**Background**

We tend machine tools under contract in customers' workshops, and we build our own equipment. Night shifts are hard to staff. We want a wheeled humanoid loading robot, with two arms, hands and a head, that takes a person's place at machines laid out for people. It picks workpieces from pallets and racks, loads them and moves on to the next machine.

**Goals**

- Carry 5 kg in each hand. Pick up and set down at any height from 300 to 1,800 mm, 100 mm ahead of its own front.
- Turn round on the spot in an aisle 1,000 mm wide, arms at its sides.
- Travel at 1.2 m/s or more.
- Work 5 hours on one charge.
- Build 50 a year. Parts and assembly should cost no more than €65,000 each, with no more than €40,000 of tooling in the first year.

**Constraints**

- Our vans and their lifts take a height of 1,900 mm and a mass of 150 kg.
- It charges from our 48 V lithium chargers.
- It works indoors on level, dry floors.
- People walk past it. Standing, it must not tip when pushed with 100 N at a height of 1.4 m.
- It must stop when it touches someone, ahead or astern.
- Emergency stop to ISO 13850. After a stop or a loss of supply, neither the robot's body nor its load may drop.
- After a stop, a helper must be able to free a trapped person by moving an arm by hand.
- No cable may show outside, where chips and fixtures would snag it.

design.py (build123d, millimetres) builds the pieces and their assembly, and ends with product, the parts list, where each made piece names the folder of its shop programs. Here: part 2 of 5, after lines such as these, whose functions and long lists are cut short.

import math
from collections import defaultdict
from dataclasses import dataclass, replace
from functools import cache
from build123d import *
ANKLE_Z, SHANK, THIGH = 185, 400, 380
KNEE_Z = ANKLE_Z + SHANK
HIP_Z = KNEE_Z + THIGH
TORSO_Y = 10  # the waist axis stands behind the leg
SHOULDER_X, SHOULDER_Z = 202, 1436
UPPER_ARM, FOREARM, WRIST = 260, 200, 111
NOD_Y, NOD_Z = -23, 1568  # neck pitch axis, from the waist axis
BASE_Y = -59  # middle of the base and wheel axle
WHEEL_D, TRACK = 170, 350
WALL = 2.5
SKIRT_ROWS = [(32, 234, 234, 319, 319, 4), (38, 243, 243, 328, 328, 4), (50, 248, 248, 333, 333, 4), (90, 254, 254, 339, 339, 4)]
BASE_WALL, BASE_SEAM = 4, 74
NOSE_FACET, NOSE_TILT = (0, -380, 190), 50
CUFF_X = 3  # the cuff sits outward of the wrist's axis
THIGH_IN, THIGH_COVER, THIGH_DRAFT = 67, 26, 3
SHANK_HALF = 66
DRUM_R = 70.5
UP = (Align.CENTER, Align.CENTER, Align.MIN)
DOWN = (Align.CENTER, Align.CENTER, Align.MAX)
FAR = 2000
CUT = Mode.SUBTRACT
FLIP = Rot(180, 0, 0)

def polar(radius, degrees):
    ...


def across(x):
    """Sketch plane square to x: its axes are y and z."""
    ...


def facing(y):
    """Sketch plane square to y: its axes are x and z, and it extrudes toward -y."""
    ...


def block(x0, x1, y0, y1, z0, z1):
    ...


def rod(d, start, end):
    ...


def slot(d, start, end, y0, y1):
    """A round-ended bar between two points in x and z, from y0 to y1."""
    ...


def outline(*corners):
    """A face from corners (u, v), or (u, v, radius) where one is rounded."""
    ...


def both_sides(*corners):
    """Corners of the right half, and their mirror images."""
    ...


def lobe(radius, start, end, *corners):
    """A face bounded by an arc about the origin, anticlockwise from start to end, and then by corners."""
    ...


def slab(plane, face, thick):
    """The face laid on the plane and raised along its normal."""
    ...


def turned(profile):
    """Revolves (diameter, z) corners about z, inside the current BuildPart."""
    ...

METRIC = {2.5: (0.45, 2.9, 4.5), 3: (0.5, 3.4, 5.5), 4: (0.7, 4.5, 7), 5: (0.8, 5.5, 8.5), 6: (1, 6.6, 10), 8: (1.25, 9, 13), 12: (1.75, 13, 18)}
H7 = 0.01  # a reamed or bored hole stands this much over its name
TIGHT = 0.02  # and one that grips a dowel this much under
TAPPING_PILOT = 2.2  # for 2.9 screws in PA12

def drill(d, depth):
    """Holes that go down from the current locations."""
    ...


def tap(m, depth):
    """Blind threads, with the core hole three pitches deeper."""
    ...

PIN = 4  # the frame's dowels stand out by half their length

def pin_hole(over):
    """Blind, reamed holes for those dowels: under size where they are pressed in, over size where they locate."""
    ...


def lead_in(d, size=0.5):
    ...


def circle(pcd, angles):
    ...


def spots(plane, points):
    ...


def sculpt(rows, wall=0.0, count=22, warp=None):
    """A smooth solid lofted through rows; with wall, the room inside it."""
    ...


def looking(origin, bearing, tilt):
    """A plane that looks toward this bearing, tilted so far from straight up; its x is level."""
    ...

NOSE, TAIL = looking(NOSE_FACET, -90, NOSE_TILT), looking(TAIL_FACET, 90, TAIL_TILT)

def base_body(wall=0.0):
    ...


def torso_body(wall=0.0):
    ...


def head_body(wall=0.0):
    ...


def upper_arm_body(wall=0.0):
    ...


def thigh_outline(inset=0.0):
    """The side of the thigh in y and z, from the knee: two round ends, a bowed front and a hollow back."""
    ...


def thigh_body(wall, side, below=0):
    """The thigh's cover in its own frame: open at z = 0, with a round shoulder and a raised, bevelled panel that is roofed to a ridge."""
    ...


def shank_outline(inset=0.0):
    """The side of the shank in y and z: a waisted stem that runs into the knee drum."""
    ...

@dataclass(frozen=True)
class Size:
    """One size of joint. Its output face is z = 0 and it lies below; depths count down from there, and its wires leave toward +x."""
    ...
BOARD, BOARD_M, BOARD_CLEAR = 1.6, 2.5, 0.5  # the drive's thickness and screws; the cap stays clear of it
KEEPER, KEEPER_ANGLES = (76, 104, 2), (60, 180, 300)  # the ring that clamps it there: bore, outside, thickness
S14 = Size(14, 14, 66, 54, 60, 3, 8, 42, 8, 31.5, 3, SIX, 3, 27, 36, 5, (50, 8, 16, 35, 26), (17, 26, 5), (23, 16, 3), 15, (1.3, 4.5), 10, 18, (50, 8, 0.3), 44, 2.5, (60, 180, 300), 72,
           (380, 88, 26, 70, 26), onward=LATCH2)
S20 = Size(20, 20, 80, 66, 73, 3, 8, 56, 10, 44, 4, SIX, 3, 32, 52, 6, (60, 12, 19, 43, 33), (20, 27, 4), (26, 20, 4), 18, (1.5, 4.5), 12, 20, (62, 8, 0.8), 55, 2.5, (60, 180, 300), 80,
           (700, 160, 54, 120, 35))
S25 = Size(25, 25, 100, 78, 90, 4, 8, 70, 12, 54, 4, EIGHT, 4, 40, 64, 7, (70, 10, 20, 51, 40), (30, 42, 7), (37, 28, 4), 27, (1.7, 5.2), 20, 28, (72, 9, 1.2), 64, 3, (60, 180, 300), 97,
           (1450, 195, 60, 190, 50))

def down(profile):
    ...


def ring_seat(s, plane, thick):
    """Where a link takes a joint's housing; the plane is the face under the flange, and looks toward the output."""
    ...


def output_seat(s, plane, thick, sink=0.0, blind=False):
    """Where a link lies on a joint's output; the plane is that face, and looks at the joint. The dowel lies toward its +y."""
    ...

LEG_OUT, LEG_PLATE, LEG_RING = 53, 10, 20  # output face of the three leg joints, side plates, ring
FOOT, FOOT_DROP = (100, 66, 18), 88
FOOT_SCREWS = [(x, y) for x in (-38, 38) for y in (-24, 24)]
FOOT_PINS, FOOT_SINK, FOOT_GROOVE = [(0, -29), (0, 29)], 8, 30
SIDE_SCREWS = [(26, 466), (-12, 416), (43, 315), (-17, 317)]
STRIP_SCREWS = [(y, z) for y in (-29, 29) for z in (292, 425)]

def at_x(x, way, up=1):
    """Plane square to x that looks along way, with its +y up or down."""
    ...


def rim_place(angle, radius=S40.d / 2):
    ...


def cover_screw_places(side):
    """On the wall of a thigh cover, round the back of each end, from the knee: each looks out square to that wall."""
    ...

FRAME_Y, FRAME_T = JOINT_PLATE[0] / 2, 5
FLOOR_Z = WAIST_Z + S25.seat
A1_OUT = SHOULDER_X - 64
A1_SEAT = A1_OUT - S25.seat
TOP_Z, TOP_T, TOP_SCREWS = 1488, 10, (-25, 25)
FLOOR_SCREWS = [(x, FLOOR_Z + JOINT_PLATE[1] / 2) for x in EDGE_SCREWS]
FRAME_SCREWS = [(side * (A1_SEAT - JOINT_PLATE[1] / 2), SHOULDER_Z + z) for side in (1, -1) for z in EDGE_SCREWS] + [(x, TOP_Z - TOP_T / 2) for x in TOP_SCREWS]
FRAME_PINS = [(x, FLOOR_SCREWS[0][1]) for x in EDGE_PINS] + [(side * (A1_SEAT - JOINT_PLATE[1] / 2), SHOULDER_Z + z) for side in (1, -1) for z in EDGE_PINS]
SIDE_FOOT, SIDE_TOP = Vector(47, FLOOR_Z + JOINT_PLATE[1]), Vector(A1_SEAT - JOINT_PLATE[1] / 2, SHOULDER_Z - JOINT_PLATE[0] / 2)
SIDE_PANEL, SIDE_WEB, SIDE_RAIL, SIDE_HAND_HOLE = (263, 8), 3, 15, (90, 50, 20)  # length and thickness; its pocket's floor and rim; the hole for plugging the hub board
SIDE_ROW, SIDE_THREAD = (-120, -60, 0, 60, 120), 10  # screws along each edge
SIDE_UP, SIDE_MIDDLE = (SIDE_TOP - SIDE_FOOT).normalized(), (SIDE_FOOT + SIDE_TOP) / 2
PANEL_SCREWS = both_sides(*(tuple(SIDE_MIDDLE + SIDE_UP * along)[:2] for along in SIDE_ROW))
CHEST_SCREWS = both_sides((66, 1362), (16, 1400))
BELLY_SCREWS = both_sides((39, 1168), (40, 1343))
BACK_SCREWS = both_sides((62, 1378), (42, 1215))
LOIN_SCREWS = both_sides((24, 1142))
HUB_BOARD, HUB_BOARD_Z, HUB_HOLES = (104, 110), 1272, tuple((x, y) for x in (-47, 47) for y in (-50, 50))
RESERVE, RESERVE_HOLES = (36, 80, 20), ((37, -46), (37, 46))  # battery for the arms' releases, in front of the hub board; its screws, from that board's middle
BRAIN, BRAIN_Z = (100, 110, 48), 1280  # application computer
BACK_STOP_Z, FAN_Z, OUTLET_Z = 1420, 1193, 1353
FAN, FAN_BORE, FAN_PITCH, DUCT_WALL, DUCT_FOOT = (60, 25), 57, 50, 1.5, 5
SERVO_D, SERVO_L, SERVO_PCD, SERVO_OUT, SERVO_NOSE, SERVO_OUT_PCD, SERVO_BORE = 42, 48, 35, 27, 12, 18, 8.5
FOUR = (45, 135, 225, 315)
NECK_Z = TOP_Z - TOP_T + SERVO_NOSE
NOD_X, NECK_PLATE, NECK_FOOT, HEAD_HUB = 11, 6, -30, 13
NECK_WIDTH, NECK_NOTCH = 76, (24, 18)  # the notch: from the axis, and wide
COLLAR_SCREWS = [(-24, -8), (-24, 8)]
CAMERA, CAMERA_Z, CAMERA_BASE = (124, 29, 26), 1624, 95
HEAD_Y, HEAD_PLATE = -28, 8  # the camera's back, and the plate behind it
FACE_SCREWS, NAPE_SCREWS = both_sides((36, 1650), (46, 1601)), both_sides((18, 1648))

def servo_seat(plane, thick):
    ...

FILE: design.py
@cache
def make_neck_plate():
    with BuildPart() as plate:
        with BuildSketch():
            RectangleRounded(NECK_WIDTH, 2 * FRAME_Y, 6)
            with Locations((NECK_WIDTH / 2, 0)):
                SlotOverall(NECK_WIDTH - 2 * NECK_NOTCH[0], NECK_NOTCH[1], mode=CUT)  # the face camera's cable is laid in from the side, with its plugs on
        extrude(amount=-TOP_T)
        servo_seat(Plane.XY, TOP_T)
        with circle(SERVO_PCD, FOUR):
            drill(5.2, 3)
        for way in (1, -1):
            with spots(Plane((0, way * FRAME_Y, -TOP_T / 2), x_dir=(1, 0, 0), z_dir=(0, way, 0)), [(x, 0) for x in TOP_SCREWS]):
                tap(5, 11)
    return plate.part


@cache
def make_torso_side():
    """Carries the box's shear fore and aft. Its x runs up the torso, and its pocket looks outward."""
    length, thick = SIDE_PANEL
    with BuildPart() as panel:
        Box(length, 2 * FRAME_Y, thick)
        with BuildSketch(Plane.XY.offset(thick / 2)):
            RectangleRounded(length - 2 * SIDE_RAIL, 2 * (FRAME_Y - SIDE_RAIL), 12)
        extrude(amount=SIDE_WEB - thick, mode=CUT)
        with BuildSketch():
            with Locations((HUB_BOARD_Z - SIDE_MIDDLE.Y, 0)):
                RectangleRounded(*SIDE_HAND_HOLE)
        extrude(amount=-thick, mode=CUT)
        for way in (1, -1):
            with spots(Plane((0, way * FRAME_Y, 0), x_dir=(1, 0, 0), z_dir=(0, way, 0)), [(x, 0) for x in SIDE_ROW]):
                tap(4, SIDE_THREAD)
    return panel.part


@cache
def make_torso_plate(back):
    """Front or back of the torso's box, flat as cut: its y is the robot's height."""
    with BuildPart() as plate:
        add(slab(Plane.XY, outline(*both_sides((FRAME_Y + 1, FLOOR_Z, 5), (A1_SEAT + 3, SIDE_TOP.Y, 60), (A1_SEAT + 3, TOP_Z - 4, 8), (40, TOP_Z + 3, 60))), FRAME_T))
        with Locations((0, 0, FRAME_T)):
            with Locations(*FLOOR_SCREWS, *FRAME_SCREWS):
                drill(5.5, FRAME_T)
            with Locations(*PANEL_SCREWS):
                drill(4.5, FRAME_T)
            with Locations(*FRAME_PINS):
                drill(PIN + H7, FRAME_T)
            if back:
                with Locations(*BACK_SCREWS, *LOIN_SCREWS):
                    drill(4, FRAME_T)
                with Locations(*both_sides(CHEST_SCREWS[0], BELLY_SCREWS[0])):
                    drill(9, FRAME_T)  # a driver reaches the front covers' screws through these and through the windows
                with Locations((0, BRAIN_Z)), GridLocations(80, 80, 2, 2):
                    drill(4.5, FRAME_T)
                with Locations((0, FAN_Z)):
                    drill(FAN_BORE, FRAME_T)
                    with GridLocations(FAN_PITCH, FAN_PITCH, 2, 2):
                        drill(3, FRAME_T)
            else:
                with Locations(*CHEST_SCREWS, *BELLY_SCREWS):
                    drill(3.4, FRAME_T)
                with Locations((0, HUB_BOARD_Z)), Locations(*HUB_HOLES, *RESERVE_HOLES):
                    drill(3, FRAME_T)
        with BuildSketch():
            with Locations((0, BACK_STOP_Z + 8 if back else 1445)):
                RectangleRounded(120, 76 if back else 50, 14)
            with Locations((0, OUTLET_Z)):
                RectangleRounded(96 if back else 60, 36, 12)
        extrude(amount=FRAME_T, mode=CUT)
    return plate.part


@cache
def make_air_duct():
    """Screwed on with the fan, whose air it turns up through the computer's fins. Its origin is on the fan's face."""
    half, mouth, depth = FAN[0] / 2, BRAIN_Z - BRAIN[1] / 2 - FAN_Z - 0.5, BRAIN[2] - FAN[1] + 0.5
    side = lambda wall, top: outline(*both_sides((half + 1 - wall, wall - half, 5 - wall), (half + 1 - wall, 2), (BRAIN[0] / 2 - 3 - wall, mouth - 3), (BRAIN[0] / 2 - 3 - wall, top)))
    with BuildPart() as duct:
        add(slab(Plane.XY, side(0, mouth), depth + DUCT_WALL))
        add(slab(Plane.XY.offset(DUCT_WALL), side(DUCT_WALL, mouth + 1), depth - DUCT_WALL), mode=CUT)
        add(block(3 - BRAIN[0] / 2, BRAIN[0] / 2 - 3, mouth, mouth + BRAIN[1] - 5, depth, depth + DUCT_WALL))
        Cylinder(FAN_BORE / 2, DUCT_WALL, align=UP, mode=CUT)
        with GridLocations(FAN_PITCH, FAN_PITCH, 2, 2):
            Cylinder(4.5, depth + DUCT_WALL, align=UP)
        with Locations((0, 0, depth + DUCT_WALL)), GridLocations(FAN_PITCH, FAN_PITCH, 2, 2):
            drill(3.4, depth + DUCT_WALL)
            drill(6.5, depth + DUCT_WALL - DUCT_FOOT)
    return duct.part


@cache
def make_neck_bracket():
    """From the yaw servo's output to the case of the pitch servo. Its origin is the pitch axis."""
    foot, y = NECK_Z - NOD_Z, -NOD_Y
    with BuildPart() as bracket:
        add(slab(across(NOD_X), lobe(SERVO_D / 2, 25, 245, (y - 15, -27, 7), (y - 15, foot), (y + 15, foot), (y + 15, -42, 20)), NECK_PLATE))
        add(block(NECK_FOOT, NOD_X + NECK_PLATE, y - 15, y + 15, foot, foot + NECK_PLATE))
        servo_seat(at_x(NOD_X + NECK_PLATE, 1), NECK_PLATE)
        with Locations((0, y, foot + NECK_PLATE)):
            drill(SERVO_BORE, NECK_PLATE)
            with Locations(*COLLAR_SCREWS):
                drill(3, NECK_PLATE)
            with circle(SERVO_OUT_PCD, FOUR):
                drill(3.4, NECK_PLATE)
    return bracket.part


@cache
def make_head_bracket():
    """From the pitch servo's output to the camera and the shells. Its origin is the pitch axis."""
    x, low, high = NOD_X + SERVO_NOSE, 1594 - NOD_Z, 1657 - NOD_Z
    front = facing(HEAD_Y - NOD_Y)
    with BuildPart() as bracket:
        add(slab(front, outline((-54, low, 5), (x, low, 4.5), (x, -HEAD_HUB), (x + 6, -HEAD_HUB), (x + 6, low, 4.5), (54, low, 5), (54, high, 14), (-54, high, 14)), -HEAD_PLATE))
        add(block(x, x + 6, -HEAD_HUB, HEAD_HUB, -HEAD_HUB, low + 8))
        with Locations(at_x(x + 6, 1)):
            drill(SERVO_BORE, 6)
            with circle(SERVO_OUT_PCD, FOUR):
                drill(3.4, 6)
        place = lambda points: spots(front, [(u, z - NOD_Z) for u, z in points])
        with place(both_sides((CAMERA_BASE / 2, CAMERA_Z))):
            drill(4.5, HEAD_PLATE)
        with place(FACE_SCREWS):
            drill(3.4, HEAD_PLATE)
        with place(NAPE_SCREWS):
            drill(4, HEAD_PLATE)
        with BuildSketch(front):
            with Locations((0, CAMERA_Z - NOD_Z - 2)):
                RectangleRounded(64, 28, 8)
        extrude(amount=-HEAD_PLATE, mode=CUT)
    return bracket.part


# ---------------------------------------------------------------- arm frame, drawn for the left arm
YOKE, YOKE_BACK, YOKE_SINK = 8, 11, 4.2  # thickness of the yoke on A1 and on A2, and its counterbores
YOKE_ROOT = 5  # radius inside its angle, which the whole arm bends
ARM_OUT_FACE, ELBOW_OUT_FACE, WRIST_OUT_FACE = 37, 39, 32  # output faces of A2, A4 and A6
A3_OUT, A5_OUT = -165, -135  # output faces below the shoulder and the elbow
SHOULDER_RING, A3_RING, ARM_WAIST, ARM_FOOT = 14, 10, 38.5, 42
CHEEK, CHEEK_FRONT_Z, CHEEK_BACK_Z = 22, -38, -78  # beside A3 the stem reaches so far to front and back, from these heights down
SHELL_SCREWS = {"outer": [(8, -64), (24, -64)], "inner": [(-34, -56), (-34, -72)]}
GROOVE = (10, 3)  # wire groove in an output plate: width, depth


@dataclass(frozen=True)
class Fork:
    """A link from a twist joint's output down to the ring of the cross joint that follows."""

    size: Size
    out: float
    rise: float
    ring: float
    thick: float
    stem: float
    disc: float
    holes: tuple = ()  # angles of small blind holes in the ring's rim


@dataclass(frozen=True)
class Crank:
    """A link from a cross joint's output down to the ring of the size 14 twist joint that follows."""

    size: Size
    out: float
    thick: float
    disc: float
    half: float
    drop: float
    ears: tuple
    wing: tuple  # the stem is wider inside the shell: half width, and up to where

    face = property(lambda c: c.out + c.thick)
    way_in = property(lambda c: c.drop - S14.seat + S14.inlet)  # the wires turn in here, to the next joint's socket


ELBOW_FORK = Fork(S20, ELBOW_OUT_FACE, UPPER_ARM + A3_OUT, 44, 10, 20, 8, (20, 160))
WRIST_FORK = Fork(S14, WRIST_OUT_FACE, FOREARM + A5_OUT, 35, 8, 16, 6)
FOREARM_CRANK = Crank(S20, ELBOW_OUT_FACE, 8, 39, 14.5, A5_OUT + S14.seat, ((-8, 40), (8, 40)), (26, 41))
WRIST_CRANK = Crank(S14, WRIST_OUT_FACE, 8, 25, 17, S14.seat - WRIST, ((CUFF_X - 5, 36.5), (CUFF_X + 5, 36.5)), (17, 40))
CRANK_FOOT, STEM_IN = 8, 30  # a crank's stem is thickened inward to here, beside the next joint
CRANK_SLOT, YOKE_SLOT, YOKE_SLOT_END = (13, -3, 10), (0.5, 11.5), 5  # the crank's slot passes both plugs: width, ends
FORK_PAD = 4  # the stem is this much thicker beside its wire window


@cache
def make_shoulder_yoke():
    """From A1's output round the back of the shoulder to A2's output. Its origin is where the three axes meet."""
    x, y, back, half = A1_OUT - SHOULDER_X, ARM_OUT_FACE, ARM_OUT_FACE + YOKE_BACK, S20.out / 2
    with BuildPart() as yoke:
        add(slab(across(x), lobe(S25.out / 2, 75, 285, (y, -half), (back, -half), (back, half), (y, half)), YOKE))
        add(slab(facing(back), lobe(half, -90, 90, (x + YOKE, half), (x + YOKE, -half)), YOKE_BACK))
        fillet(yoke.edges().filter_by(Axis.Z).sort_by_distance((x + YOKE, y, 0))[0], YOKE_ROOT)
        output_seat(S25, at_x(x, -1), YOKE, sink=YOKE_SINK)
        output_seat(S20, Plane((0, y, 0), x_dir=(0, 0, -1), z_dir=(0, -1, 0)), YOKE_BACK, sink=YOKE_SINK)
        with BuildSketch(facing(back)):
            SlotCenterPoint(((x + YOKE + YOKE_SLOT[1]) / 2, 0), (0, 0), GROOVE[0])
        extrude(amount=GROOVE[1], mode=CUT)
        with BuildSketch(facing(back)):
            SlotCenterPoint((x + YOKE + sum(YOKE_SLOT) / 2, 0), (x + YOKE + YOKE_SLOT[0], 0), GROOVE[0])
        extrude(amount=back - YOKE_SLOT_END, mode=CUT)
    return yoke.part


@cache
def make_upper_arm_bracket():
    """Holds the housings of A2 and A3. Where A3's bore takes the middle of the stem, two deep cheeks carry the arm."""
    y, r, seat = ARM_OUT_FACE - S20.seat, ELBOW_FORK.ring, A3_OUT + S20.seat
    front, top = y - SHOULDER_RING, seat + A3_RING
    side = lobe(r, -8, 188, *both_sides((-ARM_WAIST, -42, 30), (-ARM_WAIST, -76, 30), (-ARM_FOOT, -104, 30), (-ARM_FOOT, seat)))
    with BuildPart() as bracket:
        add(slab(facing(y), side, SHOULDER_RING))
        for start, end, z in ((front, -CHEEK, CHEEK_FRONT_Z), (y, CHEEK, CHEEK_BACK_Z)):
            add(slab(facing(start), side, start - end) & block(-r, r, -r, r, seat, z))
        add(slab(Plane.XY.offset(seat), outline(*both_sides((18, -r, 12), (ARM_FOOT, -CHEEK), (ARM_FOOT, CHEEK), (18, r, 12))), top - seat))
        ring_seat(S20, Plane((0, y, 0), x_dir=(1, 0, 0), z_dir=(0, 1, 0)), SHOULDER_RING)
        with Locations(Plane((0, 0, seat), x_dir=(1, 0, 0), z_dir=(0, 0, -1))):
            drill(S20.body + H7, S20.length - S20.seat + 3)
            lead_in(S20.body + H7)
            with circle(S20.pcd, S20.ring_angles):
                tap(S20.m, A3_RING)
        with spots(Plane((0, y, 0), x_dir=(-1, 0, 0), z_dir=(0, 1, 0)), both_sides(*SHELL_SCREWS["outer"], *SHELL_SCREWS["inner"])):
            tap(3, 9)
    return bracket.part


RIM_HOLE = (4.2, 4)


def fork_holes(f):
    x = f.out - f.size.seat - f.thick / 2
    return [Plane((x, *polar(f.ring, a)), x_dir=(1, 0, 0), z_dir=(0, *polar(1, a))).location for a in f.holes]


@cache
def make_fork(f):
    """Its origin is on the cross joint's axis."""
    s, seat, under = f.size, f.out - f.size.seat, f.rise - f.disc
    corner, flare = f.ring * math.sqrt(2) - f.stem, f.stem + 4.4
    side = [(f.stem, corner, 10), (f.stem, under, 4.2), (flare, under), (flare, under + 1)]
    shape, window = lobe(f.ring, 135, 405, *both_sides(*side)), outline(*both_sides((s.pilot / 2 + 0.5, f.ring + 4, 4.2), (s.pilot / 2 + 0.5, under, 4.2)))
    with BuildPart() as fork:
        add(slab(across(seat), shape, -f.thick))
        add(slab(across(seat), shape, FORK_PAD) & block(-FAR, FAR, -FAR, FAR, f.ring + 1, FAR))
        with Locations((0, 0, under)):
            Cylinder(s.out / 2 + 1, f.disc, align=UP)
        ring_seat(s, at_x(seat, 1), f.thick)
        output_seat(s, Plane.XY.offset(f.rise), f.disc, blind=True)
        add(slab(across(seat - f.thick), window, f.thick + FORK_PAD), mode=CUT)  # wires
        add(rod(s.pilot + H7, (0, 0, under - 5), (0, 0, under)), mode=CUT)
        for hole in fork_holes(f):
            with Locations(hole):
                drill(*RIM_HOLE)
    return fork.part


@cache
def make_crank(c):
    """Its origin is on the cross joint's axis; two pairs of ears take the shells."""
    s, x1, r, (wing, wing_to) = c.size, c.face, WRIST_FORK.ring, c.wing
    (xa, y), (xb, _) = c.ears
    edge = [(xa - 4, -y - 3.5, 4), (xb + 4, -y - 3.5, 4), (STEM_IN - 3.5, -wing, 4.5), (STEM_IN, -wing)]
    side = lambda half: lobe(c.disc, -40, 220, (-half, -c.disc * 1.07, 12), (-half, c.drop), (half, c.drop), (half, -c.disc * 1.07, 12))
    drum = Face(Wire.make_circle(s.d / 2 + 1.5))
    with BuildPart() as crank:
        add(slab(across(c.out), side(c.half), c.thick))
        add(slab(across(c.out), side(wing), wing_to - c.out))
        add(slab(across(STEM_IN), side(wing), c.out - STEM_IN).cut(slab(across(0), drum, x1)))
        add(slab(Plane.XY.offset(c.drop), lobe(r, 150, 210, *edge, *((u, -v, *more) for u, v, *more in edge[::-1])), CRANK_FOOT))
        output_seat(s, at_x(c.out, -1), c.thick, sink=s.out_m)
        ring_seat(S14, Plane((0, 0, c.drop), x_dir=(1, 0, 0), z_dir=(0, 0, -1)), CRANK_FOOT)
        with spots(Plane.XY.offset(c.drop + CRANK_FOOT), [(u, side * v) for u, v in c.ears for side in (1, -1)]):
            drill(2.5, CRANK_FOOT)
        with BuildSketch(across(x1)):
            SlotCenterPoint((0, c.way_in / 2), (0, 0), GROOVE[0])
        extrude(amount=-GROOVE[1], mode=CUT)
        width, low, high = CRANK_SLOT
        with BuildSketch(across(x1)):
            SlotCenterPoint((0, c.way_in + (low + high) / 2), (0, c.way_in + high), width)
        extrude(amount=STEM_IN - x1, mode=CUT)
    return crank.part


ADAPTER_D, ADAPTER_H, ADAPTER_FLOOR, HAND_SPIGOT = 58, 30, 5, (46, 12)
ADAPTER_WINDOW, ADAPTER_RIM = (23, 21, 3.5), (61, 2)
WINDOW_Z = -ADAPTER_FLOOR - 1 - ADAPTER_WINDOW[1] / 2


def adapter_profile():
    d, end, (rim, thick) = HAND_SPIGOT[0] - 0.05, ADAPTER_H + HAND_SPIGOT[1], ADAPTER_RIM
    return down([(S14.pilot + 1, 0), (ADAPTER_D - 1, 0), (ADAPTER_D, 0.5), (ADAPTER_D, ADAPTER_H - thick), (rim, ADAPTER_H - thick), (rim, ADAPTER_H - 0.5), (rim - 1, ADAPTER_H),
                 (d, ADAPTER_H), (d, end - 0.7), (d - 1.4, end), (38, end), (38, ADAPTER_FLOOR), (S14.pilot + H7, ADAPTER_FLOOR), (S14.pilot + H7, 0.5)])


@cache
def make_hand_adapter():
    with BuildPart() as adapter:
        turned(adapter_profile())
        output_seat(S14, Plane.XY, ADAPTER_FLOOR)
        for angle in FOUR[:2]:
            with BuildSketch(Plane((0, 0, WINDOW_Z), x_dir=(*polar(1, angle + 90), 0), z_dir=(*polar(1, angle), 0))):
                RectangleRounded(*ADAPTER_WINDOW)
            extrude(amount=ADAPTER_D, both=True, mode=CUT)
        with Locations(*hand_screw_places(HAND_SPIGOT[0] / 2, -ADAPTER_H)):
            drill(3, 6)
    return adapter.part


def hand_screw_places(radius, z):
    return [Plane((*polar(radius, a), z - HAND_SPIGOT[1] / 2), x_dir=(0, 0, 1), z_dir=(*polar(1, a), 0)).location for a in (0, 90, 180, 270)]


# ---------------------------------------------------------------- base frame
CHASSIS, CHASSIS_T = (470, 630, 130), 15
CHASSIS_Z = ANKLE_Z - FOOT_DROP  # its top
UNDER_Z = CHASSIS_Z - CHASSIS_T
CASTORS = [(x, BASE_Y + y) for x in (-147, 147) for y in (-232, 232)]
WHEEL_W, AXLE_D, AXLE_FLATS = 46, 14, 10
POST_X, POST_Y, POST_D = 215, 65, 12
BRIDGE_W, BRIDGE_T, BRIDGE_SPAN, BRIDGE_RISE, BRIDGE_BOLT, BRIDGE_END, BRIDGE_HOLE = 30, 4, 88, 61, 116, 130, 8.5
POST_Z = (UNDER_Z - BRIDGE_RISE + BRIDGE_T, CHASSIS_Z + BRIDGE_RISE - BRIDGE_T)
CARRIER_W, CARRIER_Z, DROOP, BUMP = 26, (POST_Z[0] + 12, POST_Z[0] + 72), 12, 15
BUSH = (21, 57)
SPRING_D, SPRING_WIRE, SPRING_COILS, SPRING_FREE = 24, 2.2, 8, 85  # 2.9 N/mm: each pair presses its wheel down with 160 N
# The springs lift the base off its castors by as much. So whenever the wheels' brakes close, a lock grips a rod on each carrier, and the wheel is a rigid foot.
# One lock holds the whole loaded robot, so it cannot slip before the robot tips.
HORN_Z, LOCK, LOCK_SCREW, LOCK_ROD, LOCK_THREAD = POST_Z[1] - BUMP, (30, 110, 32), 47, 16, 12
WELL = (76, -205, 102)  # half width, front and back of the recess
WELL_SCREWS = [(x, y) for x in (-64, 64) for y in (-150, 85)]
LIDAR_Y, LIDAR_D, LIDAR_Z = -254, 44, (207, 262)
SKIRT_POSTS = [(x, y) for x in (-60, 60) for y in (-225, 200)]
SHELL_BLOCKS = {"front": BASE_Y - 165, "rear": BASE_Y + 165}
SHELF, SHELF_Y, SHELF_Z, SHELF_T = (330, 140), -286, CHASSIS_Z + 30, 2
SHELF_POSTS = [(x, SHELF_Y + y) for x in (-110, 110) for y in (-60, 62)]
POWER_BOARD, POWER_AT, POWER_HOLES = (110, 90), (-92, SHELF_Y), tuple((x, y) for x in (-50, 50) for y in (-40, 40))
POWER_PLUGS = {"48 V in": (46, 0), "48 V": (24.4, 37), "wheels": (24.4, -36), "braking": (-0.5, -36), "24 V in": (-45, -4), "24 V": (-15, -1), "wheel enable": (-18, -28),
               "stop": (-38, 34), "data": (-26, 34), "signals": (-33, 24)}
LEG_FUSE = (28, 20)  # its holder has a peg
INLET_PITCH = 10  # the 48 V inlet is a Molex Mini-Fit Sr. header, 50 A a contact
HATCH, HATCH_POSTS, HATCH_POST = (150, 90, 240), [(x, y) for x in (-141, 141) for y in (110, 212)], 70  # over battery and main fuses: half width, front, back; two standoffs a post
FENDER_Z, FENDER_T, FENDER_END, FENDER_SPACERS = 57, 5, -208, both_sides((70, -362), (205, -222))  # the steel plate behind the bumper
# Two rollers ride clear of the floor, and catch the base if it pitches: y, diameter, width, clearance, and the face that their post hangs from.
ROLLERS = {"front": (-324, 45, 16, 10, FENDER_Z), "rear": (242, 24, 10, 8, UNDER_Z)}
ROLLER_POST, ROLLER_SCREW, ROLLER_THREAD = (12, 20, 7), 5.5, 13  # section, and length below the stud; its screws, from the middle
BATTERY, BATTERY_Y, BATTERY_PLAY, STRAP_W, STRAP_T, SHOE_T = (210, 112, 150), 166, 0.5, 50, 2, 4
PAD, PAD_SQUEEZED = (190, 46, 4.5), 3  # foam under the strap
STRAP_SCREWS = [(side * (BATTERY[0] / 2 + 18), BATTERY_Y + y) for side in (1, -1) for y in (-10, 10)]
# Bought boxes with two feet: length (between the feet), width, height; place and turn.
BOXES = {"Wheel driver": ((150, 60, 22), (0, -318), 0), "Converter 24 V": ((130, 46, 50), (-112, -120), 90), "Converter 12 V": ((90, 46, 30), (-112, 20), 90),
         "Braking resistor": ((80, 30, 18), (-178, 122), 90), "Contactor": ((44, 42, 56), (112, -150), 90), "Safety controller": ((70, 48, 70), (112, 30), 90),
         "Fuse holder": ((50, 26, 26), (178, 122), 90), "Platform computer": ((96, 96, 42), (92, SHELF_Y), 0)}
SECOND_CONTACTOR, BOX_FOOT = (112, -68), 6


def box_feet(name, at=None):
    (length, _, _), place, turn = BOXES[name]
    x, y = at or place
    return [(x + u, y + v) for u, v in (polar(side * (length / 2 + BOX_FOOT), turn) for side in (1, -1))]


def roller_screws(end):
    y, _, width, _, _ = ROLLERS[end]
    return [(width / 2 + 1 + ROLLER_POST[0] / 2, y + way * ROLLER_SCREW) for way in (1, -1)]


@cache
def make_chassis():
    feet = [p for name in BOXES if name != "Platform computer" for p in box_feet(name)] + box_feet("Contactor", SECOND_CONTACTOR)
    with BuildPart() as chassis:
        with BuildSketch():
            with Locations((0, BASE_Y)):
                RectangleRounded(*CHASSIS)
                with GridLocations(2 * (TRACK / 2 + 30), 0, 2, 1):
                    RectangleRounded(120, 2 * (BRIDGE_SPAN + 4), 8, mode=CUT)
        extrude(amount=CHASSIS_T)
        for d, points in ((13, CASTORS), (8, FOOT_SCREWS + FENDER_SPACERS), (9, [(x, BASE_Y + y) for x in (-POST_X, POST_X) for y in (-BRIDGE_BOLT, BRIDGE_BOLT)] + [(0, LIDAR_Y)]),
                          (4, feet + WELL_SCREWS + SHELF_POSTS + SKIRT_POSTS + HATCH_POSTS), (5, STRAP_SCREWS), (5.5, roller_screws("rear")),
                          (PIN + H7, [*FOOT_PINS, (0, LIDAR_Y + LIDAR_PIN)])):
            with spots(Plane.XY.offset(CHASSIS_T), points):
                drill(d, CHASSIS_T)
    return chassis.part


@cache
def make_fender():
    """Fills the skirt's nose, so that a push on the bumper goes into the chassis."""
    edge = (skirt_body(SKIRT_WALL + 0.4) & block(-FAR, FAR, -FAR, FENDER_END, FENDER_Z, FAR)).faces().sort_by(Axis.Z)[0]
    with BuildPart() as plate:
        add(Solid.extrude(edge.moved(Pos(0, 0, -FENDER_Z)), Vector(0, 0, FENDER_T)))
        for d, points in ((2 * CASTOR_ROOM - 8, CASTORS[::2]), (9, FENDER_SPACERS), (5.5, roller_screws("front")), (16, [*SKIRT_POSTS[::2], (0, LIDAR_Y)])):
            with spots(Plane.XY.offset(FENDER_T), points):
                drill(d, FENDER_T)
    return plate.part


def roller_drop(end):
    _, d, _, clear, top = ROLLERS[end]
    return top - clear - d / 2


@cache
def make_roller_post(end):
    """A flat bar; its origin is the middle of its top."""
    thick, wide, below = ROLLER_POST
    with BuildPart() as post:
        Box(thick, wide, roller_drop(end) + below, align=DOWN)
        with GridLocations(0, 2 * ROLLER_SCREW, 1, 2):
            tap(5, ROLLER_THREAD)
        with Locations(Pos(0, 0, -roller_drop(end)) * at_x(thick / 2, 1).location):
            drill(6, thick)
    return post.part


def hat(span, rise, end, thick, width):
    """A strip bent to a hat, feet on z = 0, running along y; inside radii are its thickness."""
    a, b = span, span + thick
    section = outline(*both_sides((a, rise - thick, thick), (a, 0, 2 * thick), (end, 0), (end, thick), (b, thick, thick), (b, rise, 2 * thick)))
    add(slab(across(-width / 2), section, width))


# Upper and lower bridges are alike: where their holes lie along them, and how large.
BRIDGE_CROWN = [(0, LOCK_ROD + 2), *((way * y, d) for way in (1, -1) for y, d in ((POST_Y, BRIDGE_HOLE), (LOCK_SCREW, 5.5)))]
BRIDGE_FEET = [(way * BRIDGE_BOLT, BRIDGE_HOLE) for way in (1, -1)]


@cache
def make_bridge():
    with BuildPart() as bridge:
        hat(BRIDGE_SPAN, BRIDGE_RISE, BRIDGE_END, BRIDGE_T, BRIDGE_W)
        for y, d in BRIDGE_CROWN + BRIDGE_FEET:
            with Locations((0, y, BRIDGE_RISE)):
                drill(d, BRIDGE_RISE)
    return bridge.part


STRAP = (BATTERY[0] / 2 + BATTERY_PLAY, BATTERY[2] + PAD_SQUEEZED + STRAP_T - SHOE_T, BATTERY[0] / 2 + 28)
STRAP_HOLES = [(y - BATTERY_Y, x) for x, y in STRAP_SCREWS]


@cache
def make_battery_strap():
    with BuildPart() as strap:
        hat(*STRAP, STRAP_T, STRAP_W)
        with spots(Plane.XY.offset(STRAP_T), STRAP_HOLES):
            drill(METRIC[5][1], STRAP_T)
    return strap.part


@cache
def make_battery_shoe():
    """Lies under a foot of the strap and hooks round two corners of the battery."""
    face, _, end = STRAP
    half, tip = BATTERY[1] / 2 + BATTERY_PLAY, face - 18
    with BuildPart() as shoe:
        add(slab(Plane.XY, outline(*both_sides((half, face, 2), (half, tip, 2), (half + 10, tip, 2), (half + 10, end, 10))), SHOE_T))
        with spots(Plane.XY.offset(SHOE_T), [(x, y) for x, y in STRAP_HOLES if y > 0]):
            drill(METRIC[5][1], SHOE_T)
    return shoe.part


POST_L, POST_THREAD = POST_Z[1] - POST_Z[0], 16

def post_profile():
    d = POST_D - 0.02
    end = [(0, POST_THREAD), (8, POST_THREAD), (8, 0), (d - 0.6, 0), (d, 0.3)]
    return [*end, *((dia, POST_L - z) for dia, z in end[::-1])]


@cache
def make_carrier():
    """Slides on two posts and takes the hub motor's axle by its flats. Its origin is on the axle."""
    low, high, horn = CARRIER_Z[0] - WHEEL_D / 2, CARRIER_Z[1] - WHEEL_D / 2, HORN_Z - WHEEL_D / 2
    with BuildPart() as carrier:
        add(slab(across(-CARRIER_W / 2), outline(*both_sides((POST_Y + 15, low, 3), (POST_Y + 15, high, 3), (26, high, 8), (16, horn, 4))), CARRIER_W))
        with BuildSketch(across(0)):
            RectangleRounded(AXLE_FLATS + 0.1, AXLE_D + 0.1, 2.3)
        extrude(amount=CARRIER_W, both=True, mode=CUT)
        with Locations(at_x(CARRIER_W / 2, 1)):
            drill(32, 12)
        with spots(Plane((0, 0, low), x_dir=(1, 0, 0), z_dir=(0, 0, -1)), [(0, POST_Y), (0, -POST_Y)]):
            drill(BUSH[0] + H7, BUSH[1])
            lead_in(BUSH[0] + H7)
            drill(POST_D + 2, high - low)
        with Locations((0, 0, horn)):
            tap(8, LOCK_THREAD + 2)
    return carrier.part


LIDAR_SCREWS, LIDAR_THREAD, LIDAR_PIN, LIDAR_STEM, LIDAR_FLAT = [(-15, 0), (15, 0)], 18, 8, 24, 12.5


def lidar_post_profile():
    h = LIDAR_Z[0] - CHASSIS_Z
    return [(0, 0), (LIDAR_STEM - 1, 0), (LIDAR_STEM, 0.5), (LIDAR_STEM, h - 6), (39, h - 6), (40, h - 5.5), (40, h), (0, h)]


@cache
def make_lidar_post():
    """A dowel sets its heading; a flat on its flange leaves the scanner's lead free."""
    with BuildPart() as post:
        turned(lidar_post_profile())
        with spots(Plane.XY.offset(LIDAR_Z[0] - CHASSIS_Z), LIDAR_SCREWS):
            drill(3.4, 6)
        with Locations(Rot(180, 0, 0)):
            tap(8, LIDAR_THREAD)
        with Locations(Pos(0, LIDAR_PIN) * FLIP):
            pin_hole(-TIGHT)
        add(block(-20, 20, -LIDAR_FLAT, -LIDAR_D, 0, LIDAR_Z[0]), mode=CUT)
    return post.part


@cache
def make_shelf():
    with BuildPart() as shelf:
        with BuildSketch():
            with Locations((0, SHELF_Y)):
                RectangleRounded(*SHELF, 20)
            with Locations((0, LIDAR_Y)):
                Circle(22, mode=CUT)
        extrude(amount=SHELF_T)
        with spots(Plane.XY.offset(SHELF_T), SHELF_POSTS + box_feet("Platform computer")):
            drill(4.5, SHELF_T)
        with Locations((*POWER_AT, SHELF_T)), Locations(*POWER_HOLES):
            drill(3.4, SHELF_T)
    return shelf.part


LIGHT_BOARD, LIGHT_HOLES, LIGHT_PLUG = (22, 106), ((0, -48), (0, 48)), (6, 28)


def mega_fit_pegs(at, poles, way):
    """The two pegs of a Molex Mega-Fit header, whose rows run along y."""
    return tuple((at[0] + way * 3.175, at[1] + end * (5.17 + (poles / 2 - 1) * 2.85), 3) for end in (1, -1))


POWER_PEGS = ((*LEG_FUSE, 2.4), *mega_fit_pegs(POWER_PLUGS["24 V in"], 6, -1), *mega_fit_pegs(POWER_PLUGS["24 V"], 4, 1))


@cache
def make_board(size, holes, pegs=()):
    with BuildPart() as board:
        Box(*size, BOARD, align=UP)
        with spots(Plane.XY.offset(BOARD), holes):
            drill(3.2, BOARD)
        for x, y, d in pegs:
            with Locations((x, y, BOARD)):
                drill(d, BOARD)
    return board.part


# ---------------------------------------------------------------- covers
SEAM = 0.3  # each cover stops this short of a parting
GLUE = 0.15  # gap under a bonded piece
# The ultrasonic sensors' oval bezels lie on the wall, not in it
EYES = [looking((0, BASE_Y - 337.5, 141), -90, 87.7), looking((237, -289.5, 153), -16, 87), looking((-237, -289.5, 153), 196, 87)]
TAIL_EYES = [looking((side * 140, BASE_Y + 329.5, 141), 90 - side * 14, 88.5) for side in (1, -1)]  # they look where the leg shades the lidar
EYE, EYE_CANS, EYE_CAN = (46, 24), ((-10.5, 0), (10.5, 0)), (17, 14)
NOSE_WINDOW, NOSE_CAMERA = (76, 14, 4.2), (84, 30, 18)  # the window as seen from above
TAIL_HOLES, PANEL_HOLE = [(38 * k, 0) for k in range(-2, 3)], 22.3
BUMPER_Z, BUMPER_H, BUMPER_END, BUMPER_LEAD, BUMPER_LEAD_Z = 60, 16, -234, 100, 65
# A foam bumper across the tail stands out past the stop button, so that it touches first and the base stops within its travel
TAIL_BUMPER, TAIL_BUMPER_H = ((170, 240), (170, 262, 10), (100, 328, 60)), 24  # the corners of its left half, and its height


def nose_window():
    x, y, radius = NOSE_WINDOW
    return outline(*both_sides((x / 2, NOSE_FACET[1] - y / 2, radius), (x / 2, NOSE_FACET[1] + y / 2, radius)))


def wall_holes():
    """Plane, centres and size of the holes in the base's wall."""
    return [*((eye, EYE_CANS, EYE_CAN[0] + 0.2) for eye in EYES + TAIL_EYES), (TAIL, TAIL_HOLES, PANEL_HOLE)]


def well_outline(grow=0.0):
    half, front, back = WELL
    return outline(*both_sides((half + grow, front - grow, 12 + grow), (half + grow, back + grow, 12 + grow)))


def hatch_outline(grow=0.0):
    half, front, back = HATCH
    return outline(*both_sides((half + grow, front - grow, 12 + grow), (half + grow, back + grow, 25 + grow)))


@cache
def make_base_shell():
    with BuildPart() as shell:
        add(base_body().cut(base_body(BASE_WALL)))
        add(block(-FAR, FAR, -FAR, FAR, 0, BASE_SEAM + SEAM), mode=CUT)
        add([slab(Plane.XY.offset(150), face, 200) for face in (well_outline(), hatch_outline())], mode=CUT)
        add(rod(LIDAR_D + 2, (0, LIDAR_Y, 190), (0, LIDAR_Y, 280)), mode=CUT)
        add(slab(Plane.XY.offset(170), nose_window(), 50), mode=CUT)
        for plane, centres, d in wall_holes():
            with spots(plane.offset(1), centres):
                drill(d, 3 * BASE_WALL)
    return shell.part


HATCH_Z = CHASSIS_Z + 2 * HATCH_POST


@cache
def make_hatch():
    """Flush in the deck behind the leg, on four posts. The battery lifts out through its opening"""
    with BuildPart() as hatch:
        add((base_body() & slab(Plane.XY.offset(200), hatch_outline(-2 * SEAM), 100)).cut(base_body(BASE_WALL), slab(Plane.XY, well_outline(), 400)))
        add([rod(13, (x, y, HATCH_Z), (x, y, 300)) & base_body(BASE_WALL / 2) for x, y in HATCH_POSTS])
        add([rod(d, (x, y, z), (x, y, 300)) for x, y in HATCH_POSTS for d, z in ((4.5, HATCH_Z), (8, HATCH_Z + WELL_FLOOR))], mode=CUT)
    return hatch.part


@cache
def skirt_body(wall=0.0):
    """A tray with a flat floor."""
    return sculpt(SKIRT_ROWS, wall, 12).moved(Pos(0, BASE_Y)) & block(-FAR, FAR, -FAR, FAR, SKIRT_Z + wall, FAR)


SKIRT_Z, SKIRT_WALL, CASTOR_ROOM = 34, 3, 59


def skirt_openings():
    """Round each castor and roller, and round each wheel with its bridge."""
    castors = [Pos(x, y) * Face(Wire.make_circle(CASTOR_ROOM)) for x, y in CASTORS]
    for y, d, width, _, _ in ROLLERS.values():
        (x0, x1), half = (-width / 2 - 4, width / 2 + ROLLER_POST[0] + 5), d / 2 + 4
        castors.append(outline((x0, y - half, 8.5), (x1, y - half, 8.5), (x1, y + half, 8.5), (x0, y + half, 8.5)))
    return castors + [outline(*((side * x, BASE_Y + y, 8) for x, y in ((146, -98), (232, -98), (232, 98), (146, 98)))) for side in (1, -1)]


@cache
def make_skirt():
    with BuildPart() as skirt:
        add(skirt_body().cut(skirt_body(SKIRT_WALL)))
        add(block(-FAR, FAR, -FAR, FAR, BASE_SEAM - SEAM, FAR), mode=CUT)
        add([slab(Plane.XY, face, BASE_SEAM) for face in skirt_openings()], mode=CUT)
        with spots(Plane.XY.offset(BASE_SEAM), SKIRT_POSTS):
            drill(4.5, BASE_SEAM)
        for way in (1, -1):
            with spots(facing(BASE_Y + way * 325 - 25), [(BUMPER_LEAD, BUMPER_LEAD_Z)]):  # a bumper's lead
                drill(4.5, 50)
    return skirt.part


@cache
def make_shell_block(y):
    """Bonded inside the base's shell, on the left at y. It stands on the chassis, and its lip finds the edge."""
    edge = CHASSIS[0] / 2 + 0.5
    section = outline((edge - 22, CHASSIS_Z), (edge, CHASSIS_Z), (edge, CHASSIS_Z - 5), (edge + 3, CHASSIS_Z - 9), (270, CHASSIS_Z - 9), (270, CHASSIS_Z + 26), (edge - 22, CHASSIS_Z + 26))
    with BuildPart() as part:
        add(slab(facing(y + 15), section, 30) & base_body(BASE_WALL + GLUE))
    return part.part


@cache
def make_well():
    """The black lining of the recess, bonded under the deck. Four screws in its floor hold the shell down; without them both lift up the shank."""
    with BuildPart() as well:
        add(slab(Plane.XY.offset(CHASSIS_Z), well_outline(WALL), 200) & base_body(BASE_WALL + GLUE))
        add(slab(Plane.XY.offset(CHASSIS_Z + 3), well_outline(), 200), mode=CUT)
        add(slab(Plane.XY, outline(*both_sides((73, -78, 6), (73, 77, 6))), 200), mode=CUT)
        with spots(Plane.XY.offset(CHASSIS_Z + 3), WELL_SCREWS):
            drill(4.5, 3)
        add(block(-100, -70, -14, 14, 0, CHASSIS_Z + 22), mode=CUT)  # the leg's wires
    return well.part


def rim_pads(angles, flip=1):
    """Pads and screw holes of a cover that lies on a leg bracket's rim."""
    for place in (rim_place(flip * a) for a in angles):
        with Locations(place):
            Cylinder(4, RIM_PAD, align=UP)
            Cylinder(1.7, 10, mode=CUT)


RIM_PAD = 3.5


@cache
def make_ankle_hood():
    with BuildPart() as hood:
        add(slab(across(-30), lobe(DRUM_R, 0, 180, (-DRUM_R, -20), (DRUM_R, -20)), 60))
        add(slab(across(-31), lobe(DRUM_R - WALL, 0, 180, (WALL - DRUM_R, -21), (DRUM_R - WALL, -21)), 62), mode=CUT)
        rim_pads((0, 180))
    return hood.part


STRIP_FOOT, KNEE_BAND, BAND_ENDS, KNEE_SEAM = 258, (75, 34), ((-47, -106), (52, -106)), 43
STRIP_TILT = Rot(40, 0, 0) * Pos(0, 0, -KNEE_Z)  # the strips lie aslant in the printer's room


@cache
def make_shank_strip(way):
    """Front (-1) or back (1) of the shank, with its half of the knee drum."""
    r, half = KNEE_BAND
    with BuildPart() as strip:
        add(slab(across(-SHANK_HALF), shank_outline(), 2 * SHANK_HALF))
        front, back = BAND_ENDS  # the band leaves the drum along its tangents
        start, end = (math.degrees(math.atan2(z, y) + turn * math.acos(r / math.hypot(y, z))) for (y, z), turn in ((back, 1), (front, -1)))
        band = slab(across(-half), Pos(0, KNEE_Z) * lobe(r, start, end + 360, front, back), 2 * half)
        add(band.fillet(4, [edge for face in band.faces().filter_by(Axis.X) for edge in face.edges()]))
        add(slab(across(-FAR / 2), shank_outline(WALL), FAR), mode=CUT)
        add([block(-FAR, FAR, way * SEAM, -way * FAR, 0, FAR), block(-FAR, FAR, -FAR, FAR, 0, STRIP_FOOT)], mode=CUT)
        room = slab(across(-FAR / 2), shank_outline(1), FAR)
        for side in (1, -1):
            add(slab(across(side * KNEE_SEAM - 0.4), Pos(0, KNEE_Z) * (lobe(r, -17, 197) - Face(Wire.make_circle(DRUM_R - 0.7))), 0.8), mode=CUT)  # a seam line beside the band
            for y, z in (p for p in STRIP_SCREWS if p[0] * way > 0):
                add(block(side * (LEG_OUT - 11), side * LEG_OUT, y - way * 6, way * 80, z - 6, z + 6) & room)
                add(rod(TAPPING_PILOT, (side * LEG_OUT, y, z), (side * (LEG_OUT - 11), y, z)), mode=CUT)
        if way < 0:
            for z in (KNEE_Z + 18, KNEE_Z):
                add(slab(facing(-r + 2 + (z - KNEE_Z) / 8), outline((-22, z - 1), (8, z - 5), (8, z + 5), (-22, z + 1)), 10), mode=CUT)
    with BuildPart() as tilted:
        add(STRIP_TILT * strip.part)
    return tilted.part


BULGE = 5


def bulge_outline(inset):
    """The raised part of the shank's side, below the line that the folded thigh reaches."""
    with BuildSketch(mode=Mode.PRIVATE) as face:
        with BuildLine():
            top, foot, k = (-58 + inset * 0.7, 524 - inset * 2.6), 240 + inset / 4, inset
            Spline(top, (-14 - k * 0.7, 472 - k * 0.7), (24 - k, 420 - k * 0.5), (44 - k, 360), (52 - k, 300), (58 - k, foot))
            Line((58 - k, foot), (-58 + k * 0.7, foot))
            Spline((-58 + k * 0.7, foot), (-46 + k * 0.7, 305), (-41.5 + k * 0.6, 385), (-45 + k * 0.4, 455 - k), top)
        make_face()
    return face.face().outer_wire()


@cache
def make_shank_side(side):
    inside = LEG_OUT + LEG_PLATE
    with BuildPart() as cover:
        add(slab(across(inside), shank_outline(), SHANK_HALF - inside))
        add(Solid.make_loft([across(x) * bulge_outline(inset) for x, inset in ((SHANK_HALF, 0), (SHANK_HALF + BULGE, 18))], ruled=True))
        add(slab(across(0), shank_outline(WALL + SEAM), FAR), mode=Mode.INTERSECT)
        add([rod(131, (0, 0, KNEE_Z), (FAR, 0, KNEE_Z)), rod(KEEPER[1] + 4, (0, 0, ANKLE_Z), (FAR, 0, ANKLE_Z)), block(0, FAR, -FAR, FAR, KNEE_Z - 30, FAR)], mode=CUT)
        for y, z in SIDE_SCREWS:
            add([rod(3.4, (0, y, z), (FAR, y, z)), rod(11, (inside + SIDE_LAND, y, z), (FAR, y, z))], mode=CUT)
        if side < 0:
            mirror(about=Plane.YZ, mode=Mode.REPLACE)
    return cover.part


SIDE_LAND = 1.2


def thigh_frame(side):
    """Where a thigh cover's own frame lies; the right one is the left one's mirror image."""
    return Plane((side * THIGH_IN, 0, KNEE_Z), x_dir=(0, side, 0), z_dir=(side, 0, 0))


def cover_holes(side):
    return [thigh_frame(side).location.inverse() * Pos(0, 0, KNEE_Z) * p for p in cover_screw_places(side)]


@cache
def make_thigh_cover(side):
    with BuildPart() as cover:
        add(thigh_body(0, side))
        add(thigh_body(WALL, side), mode=CUT)
        with Locations(*(p * Pos(0, 0, 1) for p in cover_holes(side))):
            drill(3.4, WALL + 2)
    return cover.part


TRIM_T = 2


@cache
def make_thigh_trim():
    """An unlit strip round the raised panel; turned over, it serves the other side."""
    with BuildPart() as trim:
        add(slab(Plane.XY, thigh_outline(20), TRIM_T))
        add(slab(Plane.XY, thigh_outline(25), TRIM_T), mode=CUT)
    return trim.part


@cache
def make_thigh_post():
    """Bonded under the cover; it stands on the plate, with its peg in a hole."""
    top = THIGH_COVER - WALL - LEG_PLATE - 0.1
    with BuildPart() as post:
        turned([(0, -5), (5, -5), (6.2, -4), (6.2, 0), (9, 0), (9, top), (0, top)])
    return post.part


HIP_NECK, HIP_BLEND, HIP_SEAM = 64.5, 22, FOOT_DROP - 4


def hip_body(wall):
    """About the hip axis: the drum, and the neck that is blended out of it and rises to the waist."""
    root = Wire([Edge.make_ellipse(63 - wall, HIP_NECK - wall, Plane.XY.rotated((0, 0, -90)))])
    waist = [Wire([Edge.make_circle(HIP_NECK - wall, Plane((0, TORSO_Y, z), x_dir=(0, -1, 0)))]) for z in (FOOT_DROP - 10, FOOT_DROP + 10, FOOT_DROP + 30)]
    half = SHANK_HALF - wall
    with BuildPart(mode=Mode.PRIVATE) as body:
        add(rod(2 * (DRUM_R - wall), (-120, 0, 0), (120, 0, 0)))
        add(Solid.make_loft([root, *waist]))
        fillet([edge for edge in body.edges() if edge.geom_type == GeomType.BSPLINE and edge.bounding_box().max.Z < DRUM_R + 1], HIP_BLEND + wall)
        add(block(-half, half, -FAR, FAR, -FAR, FOOT_DROP + wall), mode=Mode.INTERSECT)
    return body.part


@cache
def make_hip_cover(way):
    with BuildPart() as cover:
        add(hip_body(0).cut(hip_body(WALL), rod(2 * (DRUM_R - WALL), (-FAR, 0, 0), (FAR, 0, 0))))
        add(block(-FAR, FAR, -FAR, FAR, HIP_SEAM - 0.4, HIP_SEAM + 0.4).cut(rod(2 * HIP_NECK - 1.2, (0, TORSO_Y, 0), (0, TORSO_Y, FAR))), mode=CUT)
        add(block(-FAR, FAR, way * SEAM, -way * FAR, -FAR, FAR), mode=CUT)
        rim_pads((120,) if way < 0 else (0, 60), -1)
        if way < 0:
            add([rod(5, (x, -80, 37), (x, -40, 37)) for x in (-10, 10)], mode=CUT)  # vents
    return cover.part


WAIST_FOOT, WAIST_SEAM, PANEL_TOP = HIP_Z + FOOT_DROP + 3, 1158, 1350
SHOULDER_HOLE, NECK_HOLE = 114, 111
LIGHT = ((0, -103, 1309), (0, -85.5, 1229))  # ends of the chest's light strip
LIGHT_W = 5


@cache
def torso_skin():
    with BuildPart() as skin:
        add(torso_body().cut(torso_body(WALL)))
        add([block(-FAR, FAR, -FAR, FAR, 0, WAIST_FOOT), rod(NECK_HOLE, (0, 0, 1490), (0, 0, FAR))], mode=CUT)
        add([rod(SHOULDER_HOLE, (side * 100, 0, SHOULDER_Z), (side * 200, 0, SHOULDER_Z)) for side in (1, -1)], mode=CUT)
    return skin.part


def panel_outline(grow):
    """The black waist with its tongue up the chest, seen from the front."""
    return outline(*both_sides((200, 1000), (200, WAIST_SEAM + grow), (54 + grow, WAIST_SEAM + grow, 20 - grow), (63 + grow, PANEL_TOP + grow, 11 + grow)))


def posts(body, points, y, way, d):
    """Bosses from the face at y out to the skin."""
    return [rod(d, (x, y, z), (x, way * 200, z)) & body for x, z in points]


def pilots(points, y, way, depth=10):
    return [rod(TAPPING_PILOT, (x, y, z), (x, y + way * depth, z)) for x, z in points]


def wells(points, y, m):
    """Screw wells from behind, down to a floor on the face at y."""
    return [rod(d, (x, start, z), (x, 200, z)) for x, z in points for d, start in ((METRIC[m][1], y), (METRIC[m][2] + 1, y + WELL_FLOOR))]


WELL_FLOOR = 3
FRAME_FACE = FRAME_Y + FRAME_T


@cache
def make_chest_shell():
    with BuildPart() as shell:
        add(torso_skin() & block(-FAR, FAR, -FAR, -SEAM, 0, FAR))
        add(slab(facing(0), panel_outline(SEAM), 200), mode=CUT)
        add(posts(torso_body(1.2), CHEST_SCREWS, -FRAME_FACE, -1, 10))
        add(pilots(CHEST_SCREWS, -FRAME_FACE, -1), mode=CUT)
    return shell.part


def light_frame():
    """On the light strip's middle: y runs up along it, z looks out."""
    top, foot = Vector(LIGHT[0]), Vector(LIGHT[1])
    return Plane((top + foot) / 2, x_dir=(1, 0, 0), z_dir=Vector(1, 0, 0).cross(top - foot))


LIGHT_L, LIGHT_DEPTH = 82, 12
HEM_NOTCH = (38, 8)  # in the front of the waist's lower edge: half width, height


@cache
def make_belly_shell():
    with BuildPart() as shell:
        add(torso_skin() & slab(facing(-SEAM), panel_outline(-SEAM), 200))
        add(slab(facing(0), outline(*both_sides((HEM_NOTCH[0], WAIST_FOOT - 5), (HEM_NOTCH[0], WAIST_FOOT + HEM_NOTCH[1], 6))), 200), mode=CUT)
        add(posts(torso_body(1.2), BELLY_SCREWS, -FRAME_FACE, -1, 10))
        add(pilots(BELLY_SCREWS, -FRAME_FACE, -1), mode=CUT)
        seat = light_frame().offset(-LIGHT_DEPTH)
        add([(seat * rod(8, (x, y, 0), (x, y, 20))) & torso_body(1.2) for x, y in LIGHT_HOLES])
        add([seat * rod(TAPPING_PILOT, (x, y, 0), (x, y, 8.5)) for x, y in LIGHT_HOLES], mode=CUT)
        with BuildSketch(light_frame()):
            SlotOverall(LIGHT_L + 2 * GLUE, LIGHT_W + 2 * GLUE, rotation=90)
        extrude(amount=8, both=True, mode=CUT)
    return shell.part


@cache
def make_light_guide():
    with BuildPart() as guide:
        with BuildSketch(Plane.XY.offset(1)):
            SlotOverall(LIGHT_L, LIGHT_W, rotation=90)
        extrude(amount=-6)
    return guide.part


BACK_STOP_Y, BUTTON_LAND, RELEASE_X = 103, 4, 47
BACK_BUTTONS = [("Stop button", 0), *(("Arm release", side * RELEASE_X) for side in (1, -1))]  # each arm's release is on its side, where a helper can hold the arm too


@cache
def make_back_shell():
    with BuildPart() as shell:
        add(torso_skin() & block(-FAR, FAR, SEAM, FAR, WAIST_SEAM + SEAM, FAR))
        add(posts(torso_body(1.2), BACK_SCREWS, FRAME_FACE, 1, 13))
        add(wells(BACK_SCREWS, FRAME_FACE, 4), mode=CUT)
        for _, x in BACK_BUTTONS:
            d, land = 40 if x else 46, (x, BACK_STOP_Y - BUTTON_LAND, BACK_STOP_Z)
            add(rod(d, land, (x, BACK_STOP_Y, BACK_STOP_Z)))
            add([rod(PANEL_HOLE, land, (x, 200, BACK_STOP_Z)), rod(d - 6, (x, 0, BACK_STOP_Z), land)], mode=CUT)
        add((rod(FAN_BORE + 4, (0, FRAME_FACE + SEAM, FAN_Z), (0, 200, FAN_Z)) & torso_body(1.2)).cut(rod(FAN_BORE, (0, 0, FAN_Z), (0, 200, FAN_Z))))  # the fan draws only outside air
        slots = [(math.sqrt((FAN_BORE / 2 - 3.5) ** 2 - rise**2), FAN_Z + rise) for rise in range(-21, 22, 7)] + [(42, OUTLET_Z + rise) for rise in range(-14, 15, 7)]
        add([slot(4.5, (-round(x), z), (round(x), z), 60, 200) for x, z in slots], mode=CUT)  # air in and out
    return shell.part


@cache
def make_loin_shell():
    with BuildPart() as shell:
        add(torso_skin() & block(-FAR, FAR, SEAM, FAR, 0, WAIST_SEAM - SEAM))
        add(posts(torso_body(1.2), LOIN_SCREWS, FRAME_FACE, 1, 13))
        add(wells(LOIN_SCREWS, FRAME_FACE, 4), mode=CUT)
    return shell.part


COLLAR_Z, COLLAR_TOP, THROAT_Z = NECK_Z + NECK_PLATE, 1550, 1533


@cache
def make_collar():
    """Turns with the head; its front is low, for the chin."""
    with BuildPart() as collar:
        with BuildSketch(Plane.XZ):
            with BuildLine():
                Polyline((38, 1538), (38, COLLAR_TOP), (35.5, COLLAR_TOP), (35.5, COLLAR_Z), (38, COLLAR_Z), (38, 1512), (51, 1507), (54, 1507), (54, 1512))
                ThreePointArc((54, 1512), (42, 1522), (38, 1538))
            make_face()
        revolve(axis=Axis.Z)
        add(slab(across(-60), outline((-60, THROAT_Z), (-13, THROAT_Z, 12), (8, COLLAR_TOP + 1), (-60, COLLAR_TOP + 1)), 120), mode=CUT)
        add(block(-40, -18, -14, 14, COLLAR_Z, COLLAR_Z + 3) & rod(74, (0, 0, 0), (0, 0, FAR)))
        with spots(Plane.XY.offset(COLLAR_Z + 3), COLLAR_SCREWS):
            drill(3.4, 3)
    return collar.part


def nape_outline(grow):
    """The back shell of the head seen from the side: a tongue that reaches forward over each ear."""
    with BuildSketch(mode=Mode.PRIVATE) as face:
        with BuildLine():
            edge = Spline((90, 1684 + grow), (38, 1671 + grow), (-8 - grow, 1655 + grow), (-27 - grow, 1627), (-6 - grow, 1596 - grow), (44, 1576 - grow), (90, 1562 - grow))
            Line(edge @ 1, edge @ 0)
        make_face()
    return face.face()


@cache
def head_skin():
    with BuildPart() as skin:
        add(head_body().cut(head_body(WALL)))
        add(slab(Plane.XY.offset(1500), outline(*both_sides((42, -46, 24), (42, 100))), 1576 - 1500), mode=CUT)  # the neck's way as the head nods
    return skin.part


def face_panel():
    """The sunk face, with its bosses and the camera's window."""
    with BuildPart(mode=Mode.PRIVATE) as panel:
        with BuildSketch(across(0)):
            with BuildLine():
                front = Spline((-48.5, 1558), (-50.5, 1590), (-50.5, CAMERA_Z), (-47, 1660), (-38, 1696))
                back = Spline((-46, 1558), (-48, 1590), (-48, CAMERA_Z), (-44.5, 1660), (-35.5, 1696))
                Line(front @ 0, back @ 0)
                Line(front @ 1, back @ 1)
            make_face()
        extrude(amount=90, both=True)
        add([rod(8, (x, HEAD_Y, z), (x, -49 if z < CAMERA_Z else -47.5, z)) for x, z in FACE_SCREWS])
        add(head_body(1.2), mode=Mode.INTERSECT)
        add([*pilots(FACE_SCREWS, HEAD_Y, -1), slot(CAMERA[1] + 0.8, (-CAMERA_BASE / 2, CAMERA_Z), (CAMERA_BASE / 2, CAMERA_Z), -100, 0)], mode=CUT)
    return panel.part


@cache
def make_head_front():
    with BuildPart() as shell:
        add(head_skin())
        add(slab(across(-100), nape_outline(0.5), 200), mode=CUT)
        add(slab(facing(-25), outline(*both_sides((59, 1567, 28), (65, CAMERA_Z, 200), (57, 1680, 30))), 100), mode=CUT)
        add(face_panel())
    return shell.part


@cache
def make_head_back():
    with BuildPart() as shell:
        add(head_skin() & slab(across(-100), nape_outline(-0.5), 200))
        add(posts(head_body(1.2), NAPE_SCREWS, HEAD_Y + HEAD_PLATE, 1, 12))
        add(wells(NAPE_SCREWS, HEAD_Y + HEAD_PLATE, 4), mode=CUT)
    return shell.part


ARM_HEM, INNER_TOP, DOME_R = -201, -20, 54.5
BADGE = Plane((39, 0, 31), x_dir=(0, 1, 0), z_dir=(1, 0, 0.9))  # the ring on the shoulder
BADGE_D = (51, 57)
# Toward the chest the shells end in a land, short of where their walls would run out to an edge
DOME_RIM = (-56, 81, 34)  # a round notch in the dome: its x and diameter, from this height up
FRONT_RIM = ((-44, 23, 14), (-33, 34))  # corners of the front edge, in x and z
ARMPIT_RIM = (-38.5, -30)  # behind this y, the inner shell ends at this height


@cache
def upper_arm_skin():
    """Above the shoulder it stays within a circle, and at the back it is open where the yoke sweeps."""
    reach, y = 31, ARM_OUT_FACE - 2.5
    edge = lambda angle, side: tuple(a + b for a, b in zip(polar(120, angle), polar(reach, angle + 90 * side)))
    with BuildPart() as skin:
        add(upper_arm_body().cut(upper_arm_body(WALL)))
        add(slab(facing(100), lobe(DOME_R, 0, 205, (-47, -42), (-90, -56), (-90, ARM_HEM), (90, ARM_HEM), (90, -20)), 200), mode=Mode.INTERSECT)
        add(slab(facing(100), lobe(reach, 280, 300, edge(30, -1), (0, 150), edge(190, 1)), 100 - y), mode=CUT)
    return skin.part


def inner_arm_outline(grow):
    return outline((-100, ARM_HEM - 5), (-8 + grow, ARM_HEM - 5), (-25 + grow, INNER_TOP + grow, 22 + grow), (-100, INNER_TOP + grow))


def badge_ring(play):
    return BADGE * (rod(BADGE_D[1] + play, (0, 0, -14), (0, 0, 20)).cut(rod(BADGE_D[0] - play, (0, 0, -15), (0, 0, 21))))


@cache
def make_upper_arm_shell(which, side):
    """The "outer" shell with the shoulder's dome, or the "inner" one."""
    y = ARM_OUT_FACE - S20.seat
    with BuildPart() as shell:
        if which == "outer":
            joint = outline((-44, -60), (-44, 34, 3), (-30, 34), (-17, 45, 3), (38, 45), (38, -60))  # it is pushed on from outside, past A2
            add(max(upper_arm_skin().cut(slab(facing(100), inner_arm_outline(SEAM), 200), slab(across(-10), joint, -60)).solids(), key=lambda s: s.volume))
            add(badge_ring(0.3).cut(upper_arm_body(1)), mode=CUT)
            (x, d, z), (corner, end) = DOME_RIM, FRONT_RIM
            add(rod(d, (x, 0, z), (x, 0, FAR)), mode=CUT)
            add(slab(facing(0), outline((-100, INNER_TOP - 5), (corner[0], INNER_TOP - 5), corner, end, (-100, end[1])), 100), mode=CUT)
        else:
            add(upper_arm_skin() & slab(facing(100), inner_arm_outline(-SEAM), 200))
            add(block(-FAR, 0, ARMPIT_RIM[0], FAR, ARMPIT_RIM[1], FAR), mode=CUT)
        add(posts(upper_arm_body(1.2), SHELL_SCREWS[which], y, 1, 10))
        add(wells(SHELL_SCREWS[which], y, 3), mode=CUT)
        if side < 0:
            mirror(about=Plane.YZ, mode=Mode.REPLACE)
    return shell.part
